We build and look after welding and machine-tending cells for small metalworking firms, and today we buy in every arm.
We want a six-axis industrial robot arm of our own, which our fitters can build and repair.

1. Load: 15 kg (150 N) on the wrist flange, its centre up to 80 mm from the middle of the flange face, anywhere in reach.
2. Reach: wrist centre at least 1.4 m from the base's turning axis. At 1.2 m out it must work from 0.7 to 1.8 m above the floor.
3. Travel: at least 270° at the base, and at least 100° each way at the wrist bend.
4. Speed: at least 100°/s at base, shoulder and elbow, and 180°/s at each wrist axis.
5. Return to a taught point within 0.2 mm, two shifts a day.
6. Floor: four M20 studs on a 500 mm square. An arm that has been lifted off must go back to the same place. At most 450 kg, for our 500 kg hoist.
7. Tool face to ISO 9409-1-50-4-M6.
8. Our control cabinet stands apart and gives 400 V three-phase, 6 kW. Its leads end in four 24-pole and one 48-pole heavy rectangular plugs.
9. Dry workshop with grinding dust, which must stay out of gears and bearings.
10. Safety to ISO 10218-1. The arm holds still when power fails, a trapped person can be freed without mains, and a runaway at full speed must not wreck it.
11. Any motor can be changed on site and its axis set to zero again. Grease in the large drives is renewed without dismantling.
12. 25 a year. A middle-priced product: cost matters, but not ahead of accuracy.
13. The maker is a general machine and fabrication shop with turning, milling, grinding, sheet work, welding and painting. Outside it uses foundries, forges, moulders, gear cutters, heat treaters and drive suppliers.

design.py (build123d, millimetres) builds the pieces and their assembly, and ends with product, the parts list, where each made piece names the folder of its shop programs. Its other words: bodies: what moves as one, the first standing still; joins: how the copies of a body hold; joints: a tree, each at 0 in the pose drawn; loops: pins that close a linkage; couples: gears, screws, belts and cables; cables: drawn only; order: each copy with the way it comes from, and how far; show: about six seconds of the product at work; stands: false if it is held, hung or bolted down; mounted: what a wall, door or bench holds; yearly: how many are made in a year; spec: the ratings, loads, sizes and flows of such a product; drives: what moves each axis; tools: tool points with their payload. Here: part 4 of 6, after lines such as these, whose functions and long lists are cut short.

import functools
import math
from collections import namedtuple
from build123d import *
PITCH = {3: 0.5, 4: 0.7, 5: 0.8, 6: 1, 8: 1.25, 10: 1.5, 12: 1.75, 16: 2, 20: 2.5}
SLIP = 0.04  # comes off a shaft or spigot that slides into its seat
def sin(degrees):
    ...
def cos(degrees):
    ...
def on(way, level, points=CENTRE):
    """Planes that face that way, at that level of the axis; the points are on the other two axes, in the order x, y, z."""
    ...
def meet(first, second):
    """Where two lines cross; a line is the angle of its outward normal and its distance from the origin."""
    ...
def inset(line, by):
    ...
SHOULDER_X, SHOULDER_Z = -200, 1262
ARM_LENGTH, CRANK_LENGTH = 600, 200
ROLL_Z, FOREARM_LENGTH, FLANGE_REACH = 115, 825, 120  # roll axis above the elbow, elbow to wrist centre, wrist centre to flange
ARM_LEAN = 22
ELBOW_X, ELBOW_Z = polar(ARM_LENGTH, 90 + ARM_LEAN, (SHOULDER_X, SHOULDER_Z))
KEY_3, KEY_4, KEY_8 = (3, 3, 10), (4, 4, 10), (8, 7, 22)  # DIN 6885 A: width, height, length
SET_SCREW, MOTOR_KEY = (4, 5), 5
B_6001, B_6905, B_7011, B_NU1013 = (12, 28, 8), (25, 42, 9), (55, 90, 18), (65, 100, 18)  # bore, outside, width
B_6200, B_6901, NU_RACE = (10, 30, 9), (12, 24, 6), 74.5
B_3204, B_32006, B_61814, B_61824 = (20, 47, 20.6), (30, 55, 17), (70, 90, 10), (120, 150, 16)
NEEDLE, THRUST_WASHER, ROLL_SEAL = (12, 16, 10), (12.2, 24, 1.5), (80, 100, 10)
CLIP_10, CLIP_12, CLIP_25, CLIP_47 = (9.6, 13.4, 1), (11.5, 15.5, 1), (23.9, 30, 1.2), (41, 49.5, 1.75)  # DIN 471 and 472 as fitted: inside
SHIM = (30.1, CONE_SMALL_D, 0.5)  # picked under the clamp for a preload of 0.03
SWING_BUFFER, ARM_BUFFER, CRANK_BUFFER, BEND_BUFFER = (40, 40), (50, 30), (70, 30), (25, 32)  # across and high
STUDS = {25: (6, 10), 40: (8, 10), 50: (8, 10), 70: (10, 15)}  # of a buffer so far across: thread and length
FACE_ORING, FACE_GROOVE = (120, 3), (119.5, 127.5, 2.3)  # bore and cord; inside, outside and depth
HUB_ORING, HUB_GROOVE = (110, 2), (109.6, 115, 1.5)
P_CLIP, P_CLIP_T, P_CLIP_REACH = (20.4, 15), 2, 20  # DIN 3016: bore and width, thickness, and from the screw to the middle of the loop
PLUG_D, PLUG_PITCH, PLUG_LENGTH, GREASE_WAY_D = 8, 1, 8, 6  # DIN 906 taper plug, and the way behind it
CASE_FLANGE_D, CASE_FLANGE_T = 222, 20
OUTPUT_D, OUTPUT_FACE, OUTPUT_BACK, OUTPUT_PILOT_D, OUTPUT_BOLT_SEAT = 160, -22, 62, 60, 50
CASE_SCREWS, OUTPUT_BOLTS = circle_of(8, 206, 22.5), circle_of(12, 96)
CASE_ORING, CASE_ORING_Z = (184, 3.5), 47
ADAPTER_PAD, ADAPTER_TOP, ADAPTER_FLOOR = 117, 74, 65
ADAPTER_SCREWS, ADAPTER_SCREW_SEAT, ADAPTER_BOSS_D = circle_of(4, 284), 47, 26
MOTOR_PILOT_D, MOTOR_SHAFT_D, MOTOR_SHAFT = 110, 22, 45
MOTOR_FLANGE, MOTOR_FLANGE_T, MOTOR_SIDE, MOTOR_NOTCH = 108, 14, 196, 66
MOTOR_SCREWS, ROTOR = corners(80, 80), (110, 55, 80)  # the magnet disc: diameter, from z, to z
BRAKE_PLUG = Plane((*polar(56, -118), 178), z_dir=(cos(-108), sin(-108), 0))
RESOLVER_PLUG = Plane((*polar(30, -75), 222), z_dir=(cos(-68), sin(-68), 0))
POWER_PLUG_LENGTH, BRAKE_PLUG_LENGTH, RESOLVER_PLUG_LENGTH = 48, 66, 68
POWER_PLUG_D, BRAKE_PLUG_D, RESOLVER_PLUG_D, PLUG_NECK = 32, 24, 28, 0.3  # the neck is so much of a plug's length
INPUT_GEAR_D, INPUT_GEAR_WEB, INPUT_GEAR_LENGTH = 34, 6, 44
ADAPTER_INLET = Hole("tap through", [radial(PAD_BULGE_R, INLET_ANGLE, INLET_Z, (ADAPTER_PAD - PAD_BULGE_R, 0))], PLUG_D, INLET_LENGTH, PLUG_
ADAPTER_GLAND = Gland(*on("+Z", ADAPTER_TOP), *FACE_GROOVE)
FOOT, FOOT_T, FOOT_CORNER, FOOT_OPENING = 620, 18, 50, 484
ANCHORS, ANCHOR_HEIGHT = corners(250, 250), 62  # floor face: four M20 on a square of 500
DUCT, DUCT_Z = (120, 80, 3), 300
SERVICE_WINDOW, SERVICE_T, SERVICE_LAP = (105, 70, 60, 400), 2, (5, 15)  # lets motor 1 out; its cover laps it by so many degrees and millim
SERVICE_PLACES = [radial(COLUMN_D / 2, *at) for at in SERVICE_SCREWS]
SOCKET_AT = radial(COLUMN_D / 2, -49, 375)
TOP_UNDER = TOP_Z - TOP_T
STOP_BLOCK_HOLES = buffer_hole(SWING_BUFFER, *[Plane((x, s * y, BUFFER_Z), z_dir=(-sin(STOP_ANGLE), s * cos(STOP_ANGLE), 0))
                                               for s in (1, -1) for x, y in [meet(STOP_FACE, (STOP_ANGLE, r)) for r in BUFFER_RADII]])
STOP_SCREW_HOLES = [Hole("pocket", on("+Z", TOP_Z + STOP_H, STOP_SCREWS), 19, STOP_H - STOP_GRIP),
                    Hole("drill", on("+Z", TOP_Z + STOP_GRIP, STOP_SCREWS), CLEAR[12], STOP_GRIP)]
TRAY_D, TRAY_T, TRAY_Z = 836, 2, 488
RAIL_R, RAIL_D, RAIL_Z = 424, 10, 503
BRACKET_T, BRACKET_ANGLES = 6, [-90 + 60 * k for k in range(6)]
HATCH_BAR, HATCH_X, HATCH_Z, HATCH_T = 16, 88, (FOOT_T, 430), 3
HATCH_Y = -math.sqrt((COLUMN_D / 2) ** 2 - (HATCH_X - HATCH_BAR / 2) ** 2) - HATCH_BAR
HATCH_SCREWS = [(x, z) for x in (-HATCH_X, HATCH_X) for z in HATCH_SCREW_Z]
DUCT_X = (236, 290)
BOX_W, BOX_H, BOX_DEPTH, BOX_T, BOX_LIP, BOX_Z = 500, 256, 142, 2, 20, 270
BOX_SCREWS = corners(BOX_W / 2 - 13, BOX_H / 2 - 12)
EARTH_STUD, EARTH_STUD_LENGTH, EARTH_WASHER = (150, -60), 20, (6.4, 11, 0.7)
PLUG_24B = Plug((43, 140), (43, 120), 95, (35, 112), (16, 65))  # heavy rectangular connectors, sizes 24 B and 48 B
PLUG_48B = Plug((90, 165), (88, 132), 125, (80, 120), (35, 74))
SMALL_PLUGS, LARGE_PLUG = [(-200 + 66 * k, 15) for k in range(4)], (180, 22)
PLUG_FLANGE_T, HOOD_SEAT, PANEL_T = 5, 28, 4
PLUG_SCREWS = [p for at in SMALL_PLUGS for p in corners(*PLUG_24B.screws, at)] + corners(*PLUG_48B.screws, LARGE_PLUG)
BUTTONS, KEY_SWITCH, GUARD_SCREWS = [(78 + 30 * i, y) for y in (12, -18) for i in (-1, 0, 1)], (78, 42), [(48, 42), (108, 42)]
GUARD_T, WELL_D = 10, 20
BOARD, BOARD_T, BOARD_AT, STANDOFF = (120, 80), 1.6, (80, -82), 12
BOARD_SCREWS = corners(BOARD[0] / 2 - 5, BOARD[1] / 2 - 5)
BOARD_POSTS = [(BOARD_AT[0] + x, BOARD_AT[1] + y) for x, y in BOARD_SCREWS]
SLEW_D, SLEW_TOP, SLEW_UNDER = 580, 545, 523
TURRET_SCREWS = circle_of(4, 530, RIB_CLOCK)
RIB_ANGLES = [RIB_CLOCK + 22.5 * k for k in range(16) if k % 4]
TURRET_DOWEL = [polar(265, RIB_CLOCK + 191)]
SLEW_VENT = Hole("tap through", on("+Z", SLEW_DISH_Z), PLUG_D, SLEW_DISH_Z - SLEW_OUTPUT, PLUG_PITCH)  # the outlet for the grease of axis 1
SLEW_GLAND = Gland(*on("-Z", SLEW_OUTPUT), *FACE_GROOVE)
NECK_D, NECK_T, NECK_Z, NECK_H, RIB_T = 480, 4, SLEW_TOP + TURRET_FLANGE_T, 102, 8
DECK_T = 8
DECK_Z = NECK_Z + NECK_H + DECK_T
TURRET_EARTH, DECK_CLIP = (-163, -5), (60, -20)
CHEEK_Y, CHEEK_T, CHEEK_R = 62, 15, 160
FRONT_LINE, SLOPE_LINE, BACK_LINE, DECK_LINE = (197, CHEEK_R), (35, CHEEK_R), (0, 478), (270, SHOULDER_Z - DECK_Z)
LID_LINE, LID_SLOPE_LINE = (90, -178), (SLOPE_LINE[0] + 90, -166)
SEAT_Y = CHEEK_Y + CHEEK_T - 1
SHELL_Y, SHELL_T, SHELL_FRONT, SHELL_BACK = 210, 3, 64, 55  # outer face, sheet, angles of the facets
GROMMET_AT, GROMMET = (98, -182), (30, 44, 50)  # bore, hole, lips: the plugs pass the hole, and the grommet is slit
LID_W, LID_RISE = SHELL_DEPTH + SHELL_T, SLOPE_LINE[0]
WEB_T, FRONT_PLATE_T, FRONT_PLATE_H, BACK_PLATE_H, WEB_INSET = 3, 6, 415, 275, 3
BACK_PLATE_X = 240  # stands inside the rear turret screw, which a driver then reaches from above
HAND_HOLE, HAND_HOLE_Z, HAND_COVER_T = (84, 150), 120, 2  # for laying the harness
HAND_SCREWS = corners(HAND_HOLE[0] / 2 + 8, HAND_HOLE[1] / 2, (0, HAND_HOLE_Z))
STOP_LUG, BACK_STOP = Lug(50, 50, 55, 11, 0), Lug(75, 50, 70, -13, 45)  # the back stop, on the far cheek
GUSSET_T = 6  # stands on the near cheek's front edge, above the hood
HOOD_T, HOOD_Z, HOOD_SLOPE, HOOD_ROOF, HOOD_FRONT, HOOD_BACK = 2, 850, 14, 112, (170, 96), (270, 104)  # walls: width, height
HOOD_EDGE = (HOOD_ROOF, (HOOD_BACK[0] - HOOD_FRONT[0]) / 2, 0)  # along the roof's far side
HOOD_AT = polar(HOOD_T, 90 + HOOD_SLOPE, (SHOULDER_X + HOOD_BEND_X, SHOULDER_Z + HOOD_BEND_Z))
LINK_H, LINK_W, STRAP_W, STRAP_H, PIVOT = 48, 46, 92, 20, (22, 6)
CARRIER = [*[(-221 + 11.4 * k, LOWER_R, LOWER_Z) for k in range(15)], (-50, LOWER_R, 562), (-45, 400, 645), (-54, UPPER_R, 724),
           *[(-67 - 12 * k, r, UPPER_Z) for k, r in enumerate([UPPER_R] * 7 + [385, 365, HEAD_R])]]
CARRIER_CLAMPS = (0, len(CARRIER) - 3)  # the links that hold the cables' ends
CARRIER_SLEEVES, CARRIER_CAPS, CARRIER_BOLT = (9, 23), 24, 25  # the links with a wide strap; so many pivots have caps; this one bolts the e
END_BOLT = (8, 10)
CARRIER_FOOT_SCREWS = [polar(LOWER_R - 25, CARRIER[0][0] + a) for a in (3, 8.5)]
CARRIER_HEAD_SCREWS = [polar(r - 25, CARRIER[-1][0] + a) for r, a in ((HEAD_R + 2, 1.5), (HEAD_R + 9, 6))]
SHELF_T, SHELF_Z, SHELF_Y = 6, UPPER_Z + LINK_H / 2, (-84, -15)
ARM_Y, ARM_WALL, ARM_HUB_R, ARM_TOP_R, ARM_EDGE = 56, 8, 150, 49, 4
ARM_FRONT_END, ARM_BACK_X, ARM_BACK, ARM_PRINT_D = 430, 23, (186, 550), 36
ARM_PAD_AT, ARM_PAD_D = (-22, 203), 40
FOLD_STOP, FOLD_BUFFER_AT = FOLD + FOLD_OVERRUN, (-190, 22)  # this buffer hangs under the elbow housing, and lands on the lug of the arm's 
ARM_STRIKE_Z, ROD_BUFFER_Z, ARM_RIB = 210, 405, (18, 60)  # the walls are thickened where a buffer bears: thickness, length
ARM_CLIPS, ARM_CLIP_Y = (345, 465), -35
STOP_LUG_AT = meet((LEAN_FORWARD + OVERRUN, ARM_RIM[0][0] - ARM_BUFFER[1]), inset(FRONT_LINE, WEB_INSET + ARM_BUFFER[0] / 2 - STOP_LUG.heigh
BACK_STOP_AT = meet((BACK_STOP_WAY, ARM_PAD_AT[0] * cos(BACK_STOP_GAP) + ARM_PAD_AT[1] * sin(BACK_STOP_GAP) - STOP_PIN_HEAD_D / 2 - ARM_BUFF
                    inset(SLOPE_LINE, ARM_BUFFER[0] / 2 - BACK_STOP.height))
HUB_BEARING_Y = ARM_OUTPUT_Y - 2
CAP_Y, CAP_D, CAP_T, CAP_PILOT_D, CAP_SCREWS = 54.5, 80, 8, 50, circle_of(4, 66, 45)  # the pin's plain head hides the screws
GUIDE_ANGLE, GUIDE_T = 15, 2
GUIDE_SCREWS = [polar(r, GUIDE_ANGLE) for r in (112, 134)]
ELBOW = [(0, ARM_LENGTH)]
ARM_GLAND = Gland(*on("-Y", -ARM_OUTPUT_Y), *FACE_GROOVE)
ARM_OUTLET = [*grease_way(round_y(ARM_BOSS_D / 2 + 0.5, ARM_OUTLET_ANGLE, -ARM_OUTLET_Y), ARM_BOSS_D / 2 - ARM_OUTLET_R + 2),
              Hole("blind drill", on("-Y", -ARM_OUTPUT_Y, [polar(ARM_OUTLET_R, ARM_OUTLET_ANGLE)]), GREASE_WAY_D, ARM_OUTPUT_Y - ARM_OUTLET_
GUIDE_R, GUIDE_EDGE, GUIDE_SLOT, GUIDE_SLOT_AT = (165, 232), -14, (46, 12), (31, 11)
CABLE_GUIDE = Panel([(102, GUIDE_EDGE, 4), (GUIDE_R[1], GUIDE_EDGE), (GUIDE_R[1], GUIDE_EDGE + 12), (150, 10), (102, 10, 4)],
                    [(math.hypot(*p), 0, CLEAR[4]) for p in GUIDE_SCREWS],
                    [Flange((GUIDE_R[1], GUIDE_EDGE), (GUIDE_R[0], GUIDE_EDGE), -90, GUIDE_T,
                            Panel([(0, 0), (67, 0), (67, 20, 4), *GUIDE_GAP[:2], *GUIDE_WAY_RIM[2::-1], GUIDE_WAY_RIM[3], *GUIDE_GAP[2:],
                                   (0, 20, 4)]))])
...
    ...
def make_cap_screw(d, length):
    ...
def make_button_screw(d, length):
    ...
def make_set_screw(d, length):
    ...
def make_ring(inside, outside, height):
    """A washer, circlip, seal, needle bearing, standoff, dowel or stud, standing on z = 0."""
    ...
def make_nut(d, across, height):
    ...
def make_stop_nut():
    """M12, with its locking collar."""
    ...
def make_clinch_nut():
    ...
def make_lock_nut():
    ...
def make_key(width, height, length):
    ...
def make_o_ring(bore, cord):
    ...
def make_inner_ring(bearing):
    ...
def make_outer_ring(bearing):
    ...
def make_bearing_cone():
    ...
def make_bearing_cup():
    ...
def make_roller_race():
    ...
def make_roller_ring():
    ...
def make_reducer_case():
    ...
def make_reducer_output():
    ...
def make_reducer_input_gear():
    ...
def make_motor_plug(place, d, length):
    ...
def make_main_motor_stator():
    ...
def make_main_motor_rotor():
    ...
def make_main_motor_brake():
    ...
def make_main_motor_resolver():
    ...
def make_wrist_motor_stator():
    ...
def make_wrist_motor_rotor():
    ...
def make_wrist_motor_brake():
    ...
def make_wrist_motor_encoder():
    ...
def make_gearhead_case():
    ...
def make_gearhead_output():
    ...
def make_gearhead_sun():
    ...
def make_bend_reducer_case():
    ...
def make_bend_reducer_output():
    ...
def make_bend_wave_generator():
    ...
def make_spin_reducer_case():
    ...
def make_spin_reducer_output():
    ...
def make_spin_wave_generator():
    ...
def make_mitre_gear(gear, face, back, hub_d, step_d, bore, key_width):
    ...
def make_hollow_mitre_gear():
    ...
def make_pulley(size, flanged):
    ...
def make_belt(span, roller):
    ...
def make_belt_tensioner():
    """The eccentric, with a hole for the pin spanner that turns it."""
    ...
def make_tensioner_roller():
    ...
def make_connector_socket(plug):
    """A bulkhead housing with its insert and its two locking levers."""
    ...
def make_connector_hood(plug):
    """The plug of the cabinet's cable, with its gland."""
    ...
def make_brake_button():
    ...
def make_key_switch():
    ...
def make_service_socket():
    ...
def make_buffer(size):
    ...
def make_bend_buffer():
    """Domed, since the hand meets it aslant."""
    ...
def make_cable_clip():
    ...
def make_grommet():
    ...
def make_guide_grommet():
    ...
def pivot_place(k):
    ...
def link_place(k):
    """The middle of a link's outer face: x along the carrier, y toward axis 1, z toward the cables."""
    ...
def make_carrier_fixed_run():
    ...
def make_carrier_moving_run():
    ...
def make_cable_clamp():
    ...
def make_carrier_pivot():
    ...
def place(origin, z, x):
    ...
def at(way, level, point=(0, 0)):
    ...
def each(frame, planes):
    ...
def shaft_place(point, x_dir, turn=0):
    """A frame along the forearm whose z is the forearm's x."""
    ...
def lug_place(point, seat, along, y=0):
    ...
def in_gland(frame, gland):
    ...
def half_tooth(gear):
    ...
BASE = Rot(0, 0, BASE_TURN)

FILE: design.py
BOX = BASE * at("+X", DUCT_X[1], (0, BOX_Z))
PANEL = BOX * Pos(0, 0, BOX_DEPTH)
PANEL_FACE = PANEL * Pos(0, 0, PANEL_T)
BOARD_PLACE = PANEL_FACE * at("-Z", -STANDOFF, BOARD_AT)
EARTHS = [(BOX * Pos(*EARTH_STUD, BOX_T), BOX_T), (Pos(*TURRET_EARTH, DECK_Z), DECK_T)]  # each stud's face, left bare of paint, and the plate under it
SHOULDER = Pos(SHOULDER_X, 0, SHOULDER_Z)
NEAR, FAR = SHOULDER * place((0, 0, 0), (0, -1, 0), (1, 0, 0)), SHOULDER * place((0, 0, 0), (0, 1, 0), (-1, 0, 0))
FRONT_FOOT, FRONT_WAY = meet(inset(FRONT_LINE, WEB_INSET), DECK_LINE), (cos(FRONT_LINE[0]), 0, sin(FRONT_LINE[0]))
FRONT = SHOULDER * place((FRONT_FOOT[0], 0, FRONT_FOOT[1]), FRONT_WAY, (0, -1, 0))
ROOF = Pos(HOOD_AT[0], 0, HOOD_AT[1]) * Rot(0, -HOOD_SLOPE, 0)
BACK = at("+X", BACK_PLATE_X, (0, DECK_Z))
LUGS = [lug_place(STOP_LUG_AT, FRONT_LINE[0], FRONT_LINE[0] - 90), lug_place(BACK_STOP_AT, SLOPE_LINE[0], SLOPE_LINE[0] + 90, CHEEK_Y + BACK_STOP.width / 2)]
ARM = SHOULDER * Rot(0, -ARM_LEAN, 0)
GUIDE = ARM * place((0, -ARM_Y, 0), (0, -1, 0), (cos(GUIDE_ANGLE), 0, sin(GUIDE_ANGLE)))
GUIDE_WAY = GUIDE * beyond(CABLE_GUIDE.flanges[0], GUIDE_T) * Pos(*GUIDE_SLOT_AT)
ROD = Pos(CRANK_LENGTH, 0, 0) * ARM
FOREARM = Pos(ELBOW_X, 0, ELBOW_Z)
WRIST = FOREARM * Pos(-FOREARM_LENGTH, 0, ROLL_Z)
CASES = [BASE * at("-Z", TOP_UNDER + 1), NEAR * Pos(0, 0, SEAT_Y), FAR * Pos(0, 0, SEAT_Y)]
OUTPUTS = [at("-Z", TOP_UNDER + 1), ARM * at("-Y", -SEAT_Y), SHOULDER * at("+Y", SEAT_Y)]
ADAPTERS = [CASES[0] * Rot(0, 0, -90), *CASES[1:]]  # the first has its inlet toward the service window
MOTORS = [case * Pos(0, 0, ADAPTER_TOP) for case in CASES]
ROD_PINS = [link * at("+Y", 0, CRANK_EYE[0]) for link in (SHOULDER, FOREARM)]
CAPS = [ARM * at(way, 0, ELBOW[0]) for way in ("-Y", "+Y")]
ROLL, MIDDLE, INNER = shaft_place(AXIS[0], (0, 0, 1)), shaft_place(AXIS[0], (0, -1, 0)), shaft_place(AXIS[0], (0, 1, 0))
PINIONS = [shaft_place(PINION_4_AT, (0, 0, -1), half_tooth(PINION_4)), shaft_place(PINION_5_AT, (0, 1, 0), half_tooth(PINION_5)),
           shaft_place(PINION_6_AT, (0, -1, 0), half_tooth(PINION_6))]
GEARHEAD = FOREARM * at("+X", GEARHEAD_SEAT, PINION_4_AT)
WRIST_MOTORS = [GEARHEAD * Pos(0, 0, GEARHEAD_LENGTH), *[FOREARM * at("+X", MOTOR_SEAT, p) * Rot(0, 0, 180) for p in (PINION_5_AT, PINION_6_AT)]]
WRIST_ROTORS = [WRIST_MOTORS[0], PINIONS[1] * Pos(0, 0, MOTOR_SEAT), PINIONS[2] * Pos(0, 0, MOTOR_SEAT)]
CARTRIDGES = [WRIST * at("-Y", 0, (BEND_CROSS_X, 0)), WRIST * at("+Y", 0, (SPIN_CROSS_X, 0))]
CROSSES = [c * Rot(0, 0, half_tooth(MITRE)) for c in CARTRIDGES]
BEND, TRUNNION_PLACE, TOOL = WRIST * at("-Y", 0), WRIST * at("+Y", 0), WRIST * at("-X", 0)
PIVOT_PLACE = TRUNNION_PLACE * Rot(0, 0, 180 + half_tooth(SMALL_MITRE))
HOLDER = TOOL * Pos(0, 0, FLANGE_REACH)
PULLEYS = [*CROSSES, BEND, PIVOT_PLACE]
SMALL_BEARINGS = [frame * Pos(0, 0, z) for frame, first in ((CROSSES[0], MITRE_BACK), (CROSSES[1], MITRE_BACK), (PIVOT_PLACE, TILT_SEAT_Y))
                  for z in (first, PULLEY_Y[0] - B_6001[2])]
SHAFT_BEARINGS = [MIDDLE * Pos(0, 0, z) for z in (ROLL_TUBE.start, ROLL_END - B_6905[2])]
MITRES = [*CROSSES, INNER * Pos(0, 0, SPIN_APEX)]
BEND_BEARING_PLACES = [BEND * Pos(0, 0, z) for z in BEND_BEARINGS]
SPIN_BEARING_PLACES = [TOOL * Pos(0, 0, z) for z in (SMALL_MITRE_BACK, SPIN_FACE)]
ELBOW_BEARINGS = [cap * at("-Z", LUG_Y) for cap in CAPS]
TENSIONERS = [WRIST * at("-Y", 0, BEND_TENSIONER), WRIST * at("+Y", 0, SPIN_TENSIONER)]
SMALL_KEYS = [frame * key_place(way).location
              for frame, ways in ((CROSSES[0], CROSS_KEYS), (CROSSES[1], CROSS_KEYS), (MIDDLE, MIDDLE_KEYS), (INNER, INNER_KEYS),
                                  (PIVOT_PLACE, PIVOT_KEYS[1:]), (BEND, BEND_KEYS)) for way in ways]
PIVOT_KEY_PLACES = [PIVOT_PLACE * key_place(PIVOT_KEYS[0]).location, *each(TOOL, [key_place(way) for way in SPIN_KEYS])]
SET_SCREWS = [*[p * set_screw_place(B_6001[0], BELT_Y) for p in PULLEYS], *[p * set_screw_place(B_6001[0], MITRE_BACK - 9) for p in MITRES],
              MIDDLE * set_screw_place(B_6905[0], BEND_APEX + MITRE_BACK - 9), TOOL * set_screw_place(SMALL_MITRE_BORE, SMALL_MITRE_BACK - 4.5),
              *[p * set_screw_place(d, hub_screw_at(shape))
                for p, d, shape in zip(PINIONS, (GEARHEAD_SHAFT_D, SMALL_SHAFT_D, SMALL_SHAFT_D), (ROLL_PINION, BEND_PINION, SPIN_PINION))]]
GREASE_PLUGS = [frame * hole.places[0].location for frame, hole in (*[(adapter, ADAPTER_INLET) for adapter in ADAPTERS], (Pos(), SLEW_VENT),
                                                                    (ARM, ARM_OUTLET[0]), (SHOULDER, CRANK_OUTLET[0]), (FOREARM, GEAR_PLUG), (WRIST, WRIST_PLUG))]
ARM_BUFFERS = [frame * lug_hole(lug).places[0].location for frame, lug in zip(LUGS, (STOP_LUG, BACK_STOP))]
ELBOW_BUFFERS = [ARM * at("+X", ARM_BACK_X, (0, ROD_BUFFER_Z)), FOREARM * at("-Z", FOLD_BUFFER_AT[1], (FOLD_BUFFER_AT[0], 0))]
CRANK_BUFFERS = each(ARM, CRANK_SEAT_HOLES.places)
ROLL_BEARINGS = [ROLL * Pos(0, 0, REAR_BEARING_X + k * B_7011[2]) for k in (0, 1)]
RETAINER = FOREARM * at("+X", REAR_BEARING_END, AXIS[0])
CHEEK_FIXINGS = [[p for frame, hand in ((NEAR, 1), (FAR, -1)) for p in each(frame * Pos(0, 0, CHEEK_Y), cheek_fixings(hand)[k].places)] for k in (0, 1)]
CLIPS = [Pos(DECK_CLIP[0], DECK_CLIP[1] + P_CLIP_REACH, DECK_Z) * Rot(0, 0, 90),
         *each(ARM, on("+X", ARM_BACK_X, [(ARM_CLIP_Y + P_CLIP_REACH, z) for z in ARM_CLIPS])),
         FOREARM * at("-Y", -LINK_Y, (CLEVIS_CLIP[0] + P_CLIP_REACH, CLEVIS_CLIP[1]))]
SIDE_COVER_SCREWS = [WRIST * p.offset(SIDE_COVER_T).location for way, s in (("-Y", -1), ("+Y", 1))
                     for p in on(way, s * WRIST_Y, SIDE_SCREWS) + nose_places(s)]
COVER_NEAR, COVER_FAR = FOREARM * place((0, -HOUSING_Y, 0), (0, -1, 0), (1, 0, 0)), FOREARM * place((0, HOUSING_Y, 0), (0, 1, 0), (-1, 0, 0))


def copies(places, piece):
    return [p * piece for p in places]


if __name__ == "__main__":
    assembly = Compound(children=[
        BASE * make_foot_plate(),  # Foot plate-1
        BASE * make_column(),  # Column-1
        BASE * make_column_collar(),  # Column collar-1
        BASE * make_top_plate(),  # Top plate-1
        *copies([BASE * Rot(0, 0, a) * Plane.XZ.offset(-BRACKET_T / 2).location for a in BRACKET_ANGLES], make_tray_bracket()),  # Tray bracket
        BASE * Pos(0, 0, TRAY_Z) * make_carrier_tray(),  # Carrier tray-1
        BASE * Pos(0, 0, RAIL_Z) * make_tray_rail(),  # Tray rail-1
        *copies([BASE * Pos(x, HATCH_Y + HATCH_BAR / 2, 0) for x in (-HATCH_X, HATCH_X)], make_hatch_bar()),  # Hatch bar
        BASE * at("-Y", HATCH_Y) * make_hatch_cover(),  # Hatch cover-1
        *copies(each(BASE, on("-Y", HATCH_Y - HATCH_T, HATCH_SCREWS)), make_button_screw(5, 12)),  # Hatch screw
        BASE * make_service_cover(),  # Service cover-1
        *copies(each(BASE, [p.offset(SERVICE_T) for p in SERVICE_PLACES]), make_button_screw(4, 6)),  # Service screw
        BASE * Pos(0, 0, DUCT_Z) * make_cable_duct(),  # Cable duct-1
        BOX * make_box_shell(),  # Box shell-1
        *copies([BOX * place((0, s * BOX_H / 2, BOX_DEPTH / 2), (0, s, 0), (1, 0, 0)) for s in (1, -1)], make_box_end()),  # Box end
        *copies(each(BOX, on("-Z", BOX_DEPTH - BOX_T, BOX_SCREWS)), make_clinch_nut()),  # Box nut
        PANEL * make_connector_panel(),  # Connector panel-1
        *copies(each(PANEL_FACE, on("+Z", 0, BOX_SCREWS)), make_button_screw(4, 10)),  # Panel screw
        *copies(each(PANEL_FACE, on("+Z", 0, SMALL_PLUGS)), make_connector_socket(PLUG_24B)),  # Signal socket
        *copies(each(PANEL_FACE, on("+Z", 0, SMALL_PLUGS)), make_connector_hood(PLUG_24B)),  # Signal plug
        PANEL_FACE * Pos(*LARGE_PLUG) * make_connector_socket(PLUG_48B),  # Power socket-1
        PANEL_FACE * Pos(*LARGE_PLUG) * make_connector_hood(PLUG_48B),  # Power plug-1
        *copies(each(PANEL_FACE, on("+Z", PLUG_FLANGE_T, PLUG_SCREWS)), make_cap_screw(4, 10)),  # Connector screw
        *copies(each(PANEL_FACE, on("+Z", 0, BUTTONS)), make_brake_button()),  # Brake button
        PANEL_FACE * Pos(*KEY_SWITCH) * make_key_switch(),  # Key switch-1
        PANEL_FACE * make_button_guard(),  # Button guard-1
        *copies(each(PANEL_FACE, on("+Z", GUARD_T, GUARD_SCREWS)), make_cap_screw(5, 14)),  # Guard screw
        *copies(each(PANEL_FACE, on("-Z", 0, BOARD_POSTS)), make_ring(3, 4.2, STANDOFF)),  # Standoff
        BOARD_PLACE * make_brake_release_board(),  # Brake release board-1
        *copies(each(BOARD_PLACE, on("+Z", BOARD_T, BOARD_SCREWS)), make_cap_screw(3, 8)),  # Board screw
        *copies([p * at("-Z", -t) for p, t in EARTHS], make_cap_screw(6, EARTH_STUD_LENGTH)),  # Earth stud
        *copies([*[p for p, _ in EARTHS], FOREARM * at("+X", MOTOR_SEAT, FOREARM_EARTH)], make_ring(*EARTH_WASHER)),  # Earth lock washer
        *copies([p * Pos(0, 0, EARTH_WASHER[2]) for p, _ in EARTHS], make_nut(6, 10, 5.2)),  # Earth nut
        BASE * SOCKET_AT.location * make_service_socket(),  # Service socket-1
        *copies(each(BASE, on("+Z", ANCHOR_HEIGHT, ANCHORS)), make_set_screw(20, ANCHOR_HEIGHT)),  # Anchor stud
        *copies(each(BASE, on("+Z", FOOT_T, ANCHORS)), make_ring(21, 37, 3)),  # Anchor washer
        *copies(each(BASE, on("+Z", FOOT_T + 3, ANCHORS)), make_nut(20, 30, 18)),  # Anchor nut
        BASE * make_stop_block(),  # Stop block-1
        *copies(each(BASE, STOP_SCREW_HOLES[1].places), make_cap_screw(12, 50)),  # Stop screw
        *copies(each(BASE, STOP_BLOCK_HOLES.places), make_buffer(SWING_BUFFER)),  # Stop buffer
        *copies(CASES, make_reducer_case()),  # Reducer case
        *copies(OUTPUTS, make_reducer_output()),  # Reducer output
        *copies(MOTORS, make_reducer_input_gear()),  # Reducer input gear
        *copies([m * at("-Z", -MOTOR_SHAFT - INPUT_GEAR_WEB) for m in MOTORS], make_cap_screw(6, 20)),  # Input gear screw
        *copies([p for case in CASES for p in each(case, on("+Z", CASE_FLANGE_T, CASE_SCREWS))], make_cap_screw(8, 35)),  # Case screw
        *copies([p for output in OUTPUTS[:2] for p in each(output, on("+Z", OUTPUT_BOLT_SEAT, OUTPUT_BOLTS))], make_cap_screw(10, 90)),  # Output bolt
        *copies(each(OUTPUTS[2], on("+Z", OUTPUT_BOLT_SEAT, OUTPUT_BOLTS)), make_cap_screw(10, 120)),  # Crank bolt
        *copies([case * Pos(0, 0, CASE_ORING_Z) for case in CASES], make_o_ring(*CASE_ORING)),  # Reducer O-ring
        *copies(ADAPTERS, make_motor_adapter()),  # Motor adapter
        *copies([p for case in CASES for p in each(case, on("+Z", ADAPTER_SCREW_SEAT, ADAPTER_SCREWS))], make_cap_screw(10, 60)),  # Adapter screw
        *copies([in_gland(adapter, ADAPTER_GLAND) for adapter in ADAPTERS], make_o_ring(*FACE_ORING)),  # Motor O-ring
        *copies([in_gland(Pos(), SLEW_GLAND), in_gland(ARM, ARM_GLAND)], make_o_ring(*FACE_ORING)),  # Output O-ring
        *copies([in_gland(SHOULDER, CRANK_GLAND), in_gland(SHOULDER * at("+Y", 0), HUB_GLAND)], make_o_ring(*HUB_ORING)),  # Hub O-ring
        *copies(MOTORS, make_main_motor_stator()),  # Main motor stator
        *copies(MOTORS, make_main_motor_rotor()),  # Main motor rotor
        *copies(MOTORS, make_main_motor_brake()),  # Main motor brake
        *copies(MOTORS, make_main_motor_resolver()),  # Main motor resolver
        *copies(MOTORS, make_motor_plug(BRAKE_PLUG, BRAKE_PLUG_D, BRAKE_PLUG_LENGTH)),  # Brake plug
        *copies(MOTORS, make_motor_plug(RESOLVER_PLUG, RESOLVER_PLUG_D, RESOLVER_PLUG_LENGTH)),  # Resolver plug
        *copies([p for m in MOTORS for p in each(m, on("+Z", MOTOR_FLANGE_T, MOTOR_SCREWS))], make_cap_screw(10, 30)),  # Main motor screw
        *copies(GREASE_PLUGS, make_set_screw(PLUG_D, PLUG_LENGTH)),  # Grease plug
        Pos() * make_slew_plate(),  # Slew plate-1
        Pos(*TURRET_DOWEL[0], SLEW_TOP - 20) * make_ring(0, 10, 30),  # Turret dowel-1
        Pos(0, 0, SLEW_TOP) * make_turret_flange(),  # Turret flange-1
        *copies(each(Pos(), on("+Z", NECK_Z, TURRET_SCREWS)), make_cap_screw(16, 50)),  # Turret screw
        Pos(0, 0, NECK_Z) * make_turret_neck(),  # Turret neck-1
        *copies([Rot(0, 0, a) * at("-Y", RIB_T / 2, (0, NECK_Z)) for a in RIB_ANGLES], make_neck_rib()),  # Neck rib
        Pos(0, 0, DECK_Z - DECK_T) * make_turret_deck(),  # Turret deck-1
        NEAR * Pos(0, 0, CHEEK_Y) * make_near_cheek(),  # Near cheek-1
        FAR * Pos(0, 0, CHEEK_Y) * make_far_cheek(),  # Far cheek-1
        NEAR * Pos(0, 0, SHELL_Y - SHELL_T) * make_near_shell(),  # Near shell-1
        FAR * Pos(0, 0, SHELL_Y - SHELL_T) * make_far_shell(),  # Far shell-1
        SHOULDER * Pos(0, LID_W - SHELL_Y, LID_LINE[1]) * make_near_shell_lid(),  # Near shell lid-1
        SHOULDER * Pos(0, SHELL_Y - LID_W, LID_LINE[1]) * Rot(0, 0, 180) * make_far_shell_lid(),  # Far shell lid-1
        *copies([SHOULDER * at(way, s * (SHELL_Y - SHELL_T), GROMMET_AT) for way, s in (("-Y", -1), ("+Y", 1))], make_grommet()),  # Grommet
        FRONT * Pos(0, 0, -FRONT_PLATE_T) * make_front_plate(),  # Front plate-1
        NEAR * Pos(0, 0, CHEEK_Y + (CHEEK_T - GUSSET_T) / 2) * make_front_gusset(),  # Front gusset-1
        BACK * make_back_plate(),  # Back plate-1
        BACK * Pos(0, 0, WEB_T) * make_hand_cover(),  # Hand cover-1
        *copies(each(BACK, on("+Z", WEB_T + HAND_COVER_T, HAND_SCREWS)), make_button_screw(4, 6)),  # Hand cover screw
        LUGS[0] * make_stop_lug(),  # Stop lug-1
        LUGS[1] * make_back_stop(),  # Back stop-1
        *copies(ARM_BUFFERS, make_buffer(ARM_BUFFER)),  # Arm buffer
        *copies(ELBOW_BUFFERS, make_buffer(ARM_BUFFER)),  # Elbow buffer
        *copies(CRANK_BUFFERS, make_buffer(CRANK_BUFFER)),  # Crank buffer
        *copies([*CHEEK_FIXINGS[1], *each(WRIST, on("-Z", UNDER_SEAT_Z, UNDER_SCREWS))], make_button_screw(8, 8)),  # Blanking screw
        *copies([p * Pos(0, 0, HOOD_T) for p in CHEEK_FIXINGS[0]], make_cap_screw(6, 12)),  # Hood screw
        ROOF * make_cable_hood(),  # Cable hood-1
        ROOF * place((-HOOD_ROOF, HOOD_FRONT[0] / 2, 0), (-HOOD_EDGE[1], HOOD_EDGE[0], 0), HOOD_EDGE) * Pos(0, 0, -HOOD_T) * make_hood_side(),  # Hood side-1
        Pos(0, 0, SHELF_Z) * make_carrier_shelf(),  # Carrier shelf-1
        Pos() * make_carrier_fixed_run(),  # Carrier fixed run-1
        Pos() * make_carrier_moving_run(),  # Carrier moving run-1
        *copies([link_place(k).location for k in CARRIER_CLAMPS], make_cable_clamp()),  # Cable clamp
        *copies([pivot_place(k).location for k in range(CARRIER_CAPS)], make_carrier_pivot()),  # Carrier pivot
        pivot_place(CARRIER_BOLT).offset(1 - PIVOT[1]).location * make_button_screw(*END_BOLT),  # Carrier end bolt-1
        *copies(each(Pos(), on("-Z", TRAY_Z, CARRIER_FOOT_SCREWS)), make_cap_screw(6, 16)),  # Carrier screw
        *copies(each(Pos(), on("-Z", SHELF_Z - LINK_H, CARRIER_HEAD_SCREWS)), make_cap_screw(6, 55)),  # Shelf screw
        *copies(CLIPS, make_cable_clip()),  # Cable clip
        *copies([p * Pos(0, 0, P_CLIP_T) for p in CLIPS], make_button_screw(5, 10)),  # Clip screw
        ARM * make_lower_arm(),  # Lower arm-1
        ARM * at("+Y", 0, ARM_PAD_AT) * make_arm_stop_pin(),  # Arm stop pin-1
        GUIDE * make_cable_guide(),  # Cable guide-1
        GUIDE_WAY * make_guide_grommet(),  # Guide grommet-1
        *copies(each(ARM, on("-Y", -ARM_Y - GUIDE_T, GUIDE_SCREWS)), make_button_screw(4, 10)),  # Guide screw
        SHOULDER * make_crank(),  # Crank-1

        SHOULDER * at("+Y", 0) * make_crank_hub(),  # Crank hub-1
        SHOULDER * at("+Y", HUB_BEARING_Y - B_61824[2]) * make_inner_ring(B_61824),  # Shoulder bearing inner ring-1
        SHOULDER * at("+Y", HUB_BEARING_Y - B_61824[2]) * make_outer_ring(B_61824),  # Shoulder bearing outer ring-1
        ROD * make_parallel_rod(),  # Parallel rod-1
        *copies([p * Pos(0, 0, -B_3204[2] / 2) for p in ROD_PINS], make_inner_ring(B_3204)),  # Rod bearing inner ring
        *copies([p * Pos(0, 0, -B_3204[2] / 2) for p in ROD_PINS], make_outer_ring(B_3204)),  # Rod bearing outer ring
        *copies([p * Pos(0, 0, B_3204[2] / 2) for p in ROD_PINS], make_ring(*CLIP_47)),  # Rod circlip
        *copies(ROD_PINS, make_rod_pin()),  # Rod pin
        *copies(ROD_PINS, make_rod_bush()),  # Rod bush
        *copies([p * Pos(0, 0, LINK_Y) for p in ROD_PINS], make_stop_nut()),  # Rod nut
        CAPS[1] * make_elbow_pin(),  # Elbow pin-1
        *copies(ELBOW_BEARINGS, make_bearing_cone()),  # Elbow bearing cone
        *copies(ELBOW_BEARINGS, make_bearing_cup()),  # Elbow bearing cup
        CAPS[1] * make_elbow_spacer(),  # Elbow spacer-1
        CAPS[1] * Pos(0, 0, SPACER_END) * make_ring(*SHIM),  # Elbow shim-1
        *copies([p * Pos(0, 0, CAP_Y) for p in CAPS], make_elbow_cap()),  # Elbow cap
        *copies([q for p in CAPS for q in each(p, on("+Z", CAP_Y + CAP_SEAT, CAP_SCREWS))], make_cap_screw(5, 16)),  # Elbow cap screw
        CAPS[1] * Pos(0, 0, CAP_TOP) * make_end_plate(),  # End plate-1
        *copies(each(CAPS[1], on("+Z", CAP_TOP + END_PLATE_T, END_PLATE_SCREWS)), make_cap_screw(6, 20)),  # End plate screw
        FOREARM * make_elbow_housing(),  # Elbow housing-1
        FOREARM * at("+X", 0, AXIS[0]) * make_forearm_tube(),  # Forearm tube-1
        *copies(each(FOREARM * Pos(0, 0, ROLL_Z), on("-X", HOUSING_FRONT - TUBE_FLANGE_T, TUBE_SCREWS)), make_cap_screw(6, 20)),  # Tube screw
        ROLL * Pos(0, 0, SEAL_X) * make_ring(*ROLL_SEAL),  # Roll seal-1
        ROLL * Pos(0, 0, FRONT_BEARING_X) * make_roller_race(),  # Front roll bearing inner ring-1
        ROLL * Pos(0, 0, FRONT_BEARING_X) * make_roller_ring(),  # Front roll bearing outer ring-1
        *copies(ROLL_BEARINGS, make_inner_ring(B_7011)),  # Rear roll bearing inner ring
        *copies(ROLL_BEARINGS, make_outer_ring(B_7011)),  # Rear roll bearing outer ring
        RETAINER * make_roll_retainer(),  # Roll retainer-1
        *copies(each(RETAINER, RETAINER_HOLES[0].places), make_button_screw(5, 16)),  # Roll retainer screw
        ROLL * make_roll_tube(),  # Roll tube-1
        ROLL * make_roll_flange(),  # Roll flange-1
        *copies([ROLL * key_place(way).location for way in ROLL_KEYS], make_key(*KEY_8)),  # Roll key
        *copies(each(ROLL, on("+Z", ROLL_FACE + WRIST_SCREW_SEAT, ROLL_FLANGE_SCREWS)), make_cap_screw(8, 25)),  # Wrist screw
        ROLL * Pos(*ROLL_FLANGE_DOWEL[0], ROLL_FACE + ROLL_FLANGE_T - 20) * make_ring(0, 6, 20),  # Wrist dowel-1
        ROLL * make_roll_wheel(),  # Roll wheel-1
        ROLL * Pos(0, 0, WHEEL_4.end) * make_lock_nut(),  # Lock nut-1
        MIDDLE * make_middle_shaft(),  # Middle shaft-1
        *copies(SHAFT_BEARINGS, make_inner_ring(B_6905)),  # Shaft bearing inner ring
        *copies(SHAFT_BEARINGS, make_outer_ring(B_6905)),  # Shaft bearing outer ring
        MIDDLE * make_bend_wheel(),  # Bend wheel-1
        MIDDLE * Pos(0, 0, WHEEL_5.end) * make_ring(*CLIP_25),  # Bend wheel circlip-1
        *copies([MIDDLE * Pos(0, 0, z) for z in (MIDDLE_START, MIDDLE_END - NEEDLE[2])], make_ring(NEEDLE[0] + 0.03, *NEEDLE[1:])),  # Needle bearing
        *copies([INNER * Pos(0, 0, z) for z in (MIDDLE_START - THRUST_WASHER[2], MIDDLE_END)], make_ring(*THRUST_WASHER)),  # Thrust washer
        INNER * make_inner_shaft(),  # Inner shaft-1
        INNER * make_spin_wheel(),  # Spin wheel-1
        INNER * Pos(0, 0, WHEEL_6.end) * make_ring(*CLIP_12),  # Spin wheel circlip-1
        FOREARM * make_gear_cover(),  # Gear cover-1
        *copies(each(FOREARM, on("+X", HOUSING_BACK - 10, GEAR_COVER_DOWELS)), make_ring(0, 6, 20)),  # Gear cover dowel
        *copies(each(FOREARM, on("+X", GEARHEAD_SEAT, GEAR_COVER_SCREWS)), make_cap_screw(8, 30)),  # Gear cover screw
        FOREARM * at("+X", MOTOR_SEAT + EARTH_WASHER[2], FOREARM_EARTH) * make_cap_screw(6, 10),  # Earth screw-1
        FOREARM * make_rod_clevis(),  # Rod clevis-1
        *copies(each(FOREARM, on("+Z", CLEVIS_SEAT - 12, CLEVIS_DOWELS)), make_ring(0, 8, 24)),  # Clevis dowel
        *copies(each(FOREARM, on("-Z", CLEVIS_SCREW_SEAT, CLEVIS_SCREWS)), make_cap_screw(12, 40)),  # Clevis screw
        PINIONS[0] * make_roll_pinion(),  # Roll pinion-1
        PINIONS[1] * make_bend_pinion(),  # Bend pinion-1
        PINIONS[2] * make_spin_pinion(),  # Spin pinion-1
        GEARHEAD * make_gearhead_case(),  # Gearhead case-1
        GEARHEAD * at("+Y", (SMALL_PILOT_D - SLIP) / 2 + JACK_SCREW[1], (0, JACK_AT[0] - GEARHEAD_SEAT)) * make_set_screw(*JACK_SCREW),  # Jack screw-1
        PINIONS[0] * Pos(0, 0, GEARHEAD_SEAT) * make_gearhead_output(),  # Gearhead output-1
        WRIST_MOTORS[0] * make_gearhead_sun(),  # Gearhead sun-1
        *copies(WRIST_MOTORS, make_wrist_motor_stator()),  # Wrist motor stator
        *copies(WRIST_ROTORS, make_wrist_motor_rotor()),  # Wrist motor rotor
        *copies(WRIST_MOTORS, make_wrist_motor_brake()),  # Wrist motor brake
        *copies(WRIST_MOTORS, make_wrist_motor_encoder()),  # Wrist motor encoder
        *copies(each(WRIST_MOTORS[0], on("+Z", SMALL_FLANGE_T, SMALL_SCREWS)), make_cap_screw(5, 95)),  # Gearhead screw
        *copies([p for m in WRIST_MOTORS[1:] for p in each(m, on("+Z", SMALL_FLANGE_T, SMALL_SCREWS))], make_cap_screw(5, 14)),  # Wrist motor screw
        COVER_NEAR * make_near_cover_side(),  # Near cover side-1
        COVER_FAR * make_far_cover_side(),  # Far cover side-1
        FOREARM * Pos(0, 0, COVER_TOP - COVER_T) * make_cover_band(),  # Cover band-1
        FOREARM * at("+Y", 0, COVER_STAY_AT) * make_cover_stay(),  # Cover stay-1
        *copies([p for way, s in (("-Y", -1), ("+Y", 1)) for p in each(FOREARM, on(way, s * (HOUSING_Y + COVER_T), [*COVER_SCREWS, COVER_STAY_AT]))], make_button_screw(5, 12)),  # Rear cover screw
        WRIST * make_wrist_housing(),  # Wrist housing-1
        *copies(each(WRIST, BEND_BUFFER_HOLES[1].places), make_bend_buffer()),  # Bend buffer
        *copies(CARTRIDGES, make_cartridge()),  # Cartridge
        *copies([p for c in CARTRIDGES for p in each(c, on("+Z", CARTRIDGE_FLANGE[1], CARTRIDGE_SCREWS))], make_cap_screw(4, 16)),  # Cartridge screw
        *copies(CROSSES, make_cross_shaft()),  # Cross shaft
        *copies(SMALL_BEARINGS, make_inner_ring(B_6001)),  # Small bearing inner ring
        *copies(SMALL_BEARINGS, make_outer_ring(B_6001)),  # Small bearing outer ring
        *copies(MITRES, make_mitre_gear(MITRE, MITRE_FACE, MITRE_BACK, MITRE_HUB_D, 16.5, B_6001[0], KEY_4[0])),  # Mitre gear
        MIDDLE * Pos(0, 0, BEND_APEX) * make_hollow_mitre_gear(),  # Hollow mitre gear-1
        *copies([TOOL, PIVOT_PLACE], make_mitre_gear(SMALL_MITRE, SMALL_MITRE_FACE, SMALL_MITRE_BACK, SMALL_MITRE_HUB_D, 16, SMALL_MITRE_BORE, KEY_3[0])),  # Small mitre gear
        *copies(SMALL_KEYS, make_key(*KEY_4)),  # Shaft key
        *copies(SET_SCREWS, make_set_screw(*SET_SCREW)),  # Set screw
        *copies(PULLEYS[:2], make_pulley(PULLEY, True)),  # Pulley
        *copies(PULLEYS[2:], make_pulley(PLAIN_PULLEY, False)),  # Plain pulley
        WRIST * Pos(0, -BELT_Y, 0) * make_belt(BEND_CROSS_X, BEND_TENSIONER),  # Bend belt-1
        WRIST * Pos(0, BELT_Y, 0) * make_belt(SPIN_CROSS_X, SPIN_TENSIONER),  # Spin belt-1
        *copies(TENSIONERS, make_belt_tensioner()),  # Belt tensioner
        *copies(TENSIONERS, make_tensioner_roller()),  # Tensioner roller
        *copies([p * Pos(TENSIONER_THROW, 0, TENSIONER_SEAT) for p in TENSIONERS], make_cap_screw(6, 30)),  # Tensioner screw
        BEND * make_bend_reducer_case(),  # Bend reducer case-1
        BEND * make_bend_reducer_output(),  # Bend reducer output-1
        BEND * make_bend_wave_generator(),  # Bend wave generator-1
        BEND * make_bend_shaft(),  # Bend shaft-1
        *copies(BEND_BEARING_PLACES, make_inner_ring(B_6901)),  # Bend bearing inner ring
        *copies(BEND_BEARING_PLACES, make_outer_ring(B_6901)),  # Bend bearing outer ring
        BEND * make_bend_cap(),  # Bend cap-1
        *copies(each(BEND, on("+Z", BEND_CAP_TOP, BEND_CASE_SCREWS)), make_cap_screw(4, 12)),  # Bend reducer screw
        BEND * Pos(0, 0, PULLEY_Y[0]) * make_bend_retainer(),  # Bend retainer-1
        *copies(each(BEND, on("+Z", PULLEY_Y[0] + BEND_RETAINER_T, BEND_RETAINER_SCREWS)), make_button_screw(3, 8)),  # Bend retainer screw
        *copies(each(BEND, on("+Z", BEND_CAP_TOP, BEND_CAP_SCREWS)), make_cap_screw(4, 16)),  # Bend cap screw
        WRIST * make_tilt_housing(),  # Tilt housing-1
        TRUNNION_PLACE * make_trunnion(),  # Trunnion-1
        TRUNNION_PLACE * Pos(0, 0, TILT_BEARING_Y) * make_inner_ring(B_61814),  # Tilt bearing inner ring-1
        TRUNNION_PLACE * Pos(0, 0, TILT_BEARING_Y) * make_outer_ring(B_61814),  # Tilt bearing outer ring-1
        *copies(each(TRUNNION_PLACE, on("+Z", TRUNNION_SEAT, TILT_BOLTS)), make_cap_screw(6, 100)),  # Tilt bolt
        BEND * Pos(*TILT_DOWEL[0], TILT_SEAT_Y - TILT_DOWEL_DEPTH) * make_ring(0, 6, 2 * TILT_DOWEL_DEPTH),  # Tilt dowel-1
        PIVOT_PLACE * make_pivot_shaft(),  # Pivot shaft-1
        *copies(PIVOT_KEY_PLACES, make_key(*KEY_3)),  # Pivot key
        PIVOT_PLACE * Pos(0, 0, SMALL_MITRE_FRONT - CLIP_10[2]) * make_ring(*CLIP_10),  # Pivot circlip-1
        TOOL * make_spin_reducer_case(),  # Spin reducer case-1
        TOOL * make_spin_reducer_output(),  # Spin reducer output-1
        TOOL * make_spin_wave_generator(),  # Spin wave generator-1
        TOOL * make_spin_shaft(),  # Spin shaft-1
        *copies(SPIN_BEARING_PLACES, make_inner_ring(B_6200)),  # Spin bearing inner ring
        *copies(SPIN_BEARING_PLACES, make_outer_ring(B_6200)),  # Spin bearing outer ring
        *copies(each(TOOL, on("+Z", SPIN_CASE_END - 3, SPIN_CASE_SCREWS)), make_cap_screw(3, 30)),  # Spin reducer screw
        TOOL * make_tool_flange(),  # Tool flange-1
        *copies(each(TOOL, on("+Z", FLANGE_SEAT, SPIN_OUTPUT_SCREWS)), make_cap_screw(4, 45)),  # Flange screw
        HOLDER * make_tool_holder(),  # Tool holder-1
        HOLDER * Pos(*FLANGE_DOWEL[0], -8) * make_ring(0, 6, 16),  # Tool dowel-1
        *copies(each(HOLDER, on("+Z", HOLDER_T - 3, FLANGE_SCREWS)), make_cap_screw(6, 20)),  # Tool screw
        HOLDER * at("-X", -CLAMP_FLAT, CLAMP_AT[0]) * make_cap_screw(10, 12),  # Clamp screw-1
        *copies([WRIST * at(way, s * WRIST_Y) for way, s in (("-Y", -1), ("+Y", 1))], make_side_cover()),  # Side cover
        *copies(SIDE_COVER_SCREWS, make_cap_screw(4, 10)),  # Side cover screw
    ])


# ---------------------------------------------------------------- the product

def c(piece, first=1, last=None):
    """The names of a piece's copies from first to last."""
    return [f"{piece}-{k}" for k in range(first, (last or first) + 1)]


def one(*pieces):
    return [f"{piece}-1" for piece in pieces]


def lot(piece, count, k):
    """The k-th set of so many copies."""
    return c(piece, count * (k - 1) + 1, count * k)


def rings(bearing, k=1):
    return c(f"{bearing} inner ring", k) + c(f"{bearing} outer ring", k)


def point(frame, x=0, y=0, z=0):
    return [round(v, 4) for v in (frame * Pos(x, y, z)).position]


def way(frame, x=0, y=0, z=1):
    return [round(v, 6) for v in (frame * Pos(x, y, z)).position - frame.position]


def made(name, material, finish):
    return {name: {"folder": name.lower().replace(" ", "_"), "material": material, "finish": finish}}


def bought(name, sold_as, grams=None, finish="steel", material="steel", **more):
    return {name: {"bought": sold_as, **({"grams": grams, "finish": finish, "material": material} if grams else {}), **more}}


def threads(hole, short=0):
    return [{"male": False, "d": hole.d, "pitch": PITCH[hole.d], "from": list(p.origin), "to": list(p.offset(short - hole.depth).origin)}
            for p in hole.places]


def thread(male, d, pitch, start, end):
    return [{"male": male, "d": d, "pitch": pitch, "from": [0, 0, start], "to": [0, 0, end]}]


def buffer(name, size, kind, grams, finish="black rubber"):
    d, length = STUDS[size[0]]
    return bought(name, f"polyurethane buffer {size[0]} x {size[1]}, {kind}, with M{d} stud", grams, finish, "TPU",
                  threads=thread(True, d, PITCH[d], 0, -length))


def bearing(name, sold_as, grams):
    return bought(f"{name} inner ring", sold_as, round(0.4 * grams)) | bought(f"{name} outer ring", sold_as, round(0.6 * grams))


RED, BLACK, GREY, ORANGE = "#b4231b paint", "#232428 paint", "#aeb4bd paint", "#e58a2e rubber"
STEEL, SHEET, CAST, BILLET, FOLDING, SHAFT, GEAR_STEEL = "mild steel S235", "steel DC01", "aluminium A356", "aluminium 6061-T6", "aluminium 5052-H32", "alloy steel 42CrMo4", "case-hardening steel 16MnCr5"
MAIN_MOTOR = ("brushless disc servo motor 400 V 2 kW 3000 rpm 6.4 Nm, with shaft oil seal, 24 V brake of 12 Nm, multi-turn absolute resolver set "
              "and PTC thermal protector")
WRIST_MOTOR = "brushless servo motor 400 V 400 W 3000 rpm 1.3 Nm, flange 60, with shaft oil seal, 24 V brake of 2 Nm, multi-turn absolute encoder and PTC thermal protector"
MAIN_REDUCER = "cycloidal reducer size 80, 153:1, 784 Nm, with main bearings, lip seal and input gear"
GEARHEAD_NAME = "precision planetary gearbox size 60, 25:1, 40 Nm, backlash under 3 arcmin"
BEND_REDUCER = "flat strain wave reducer unit size 25, 85 x 37, 100:1, 47 Nm rated, 75 mean, 110 peak, with crossed-roller bearing"
SPIN_REDUCER = "flat strain wave reducer unit size 20, 70 x 30, 100:1, 28 Nm rated, 57 peak, with crossed-roller bearing"
CARRIER_NAME = f"rotary cable carrier, polyamide, {len(CARRIER) - 1} links with straps, end clamps and pivot caps"
TENSIONER_NAME = "eccentric belt tensioning roller 32 x 13, throw 3, on a sealed ball bearing"

PIECES = {}
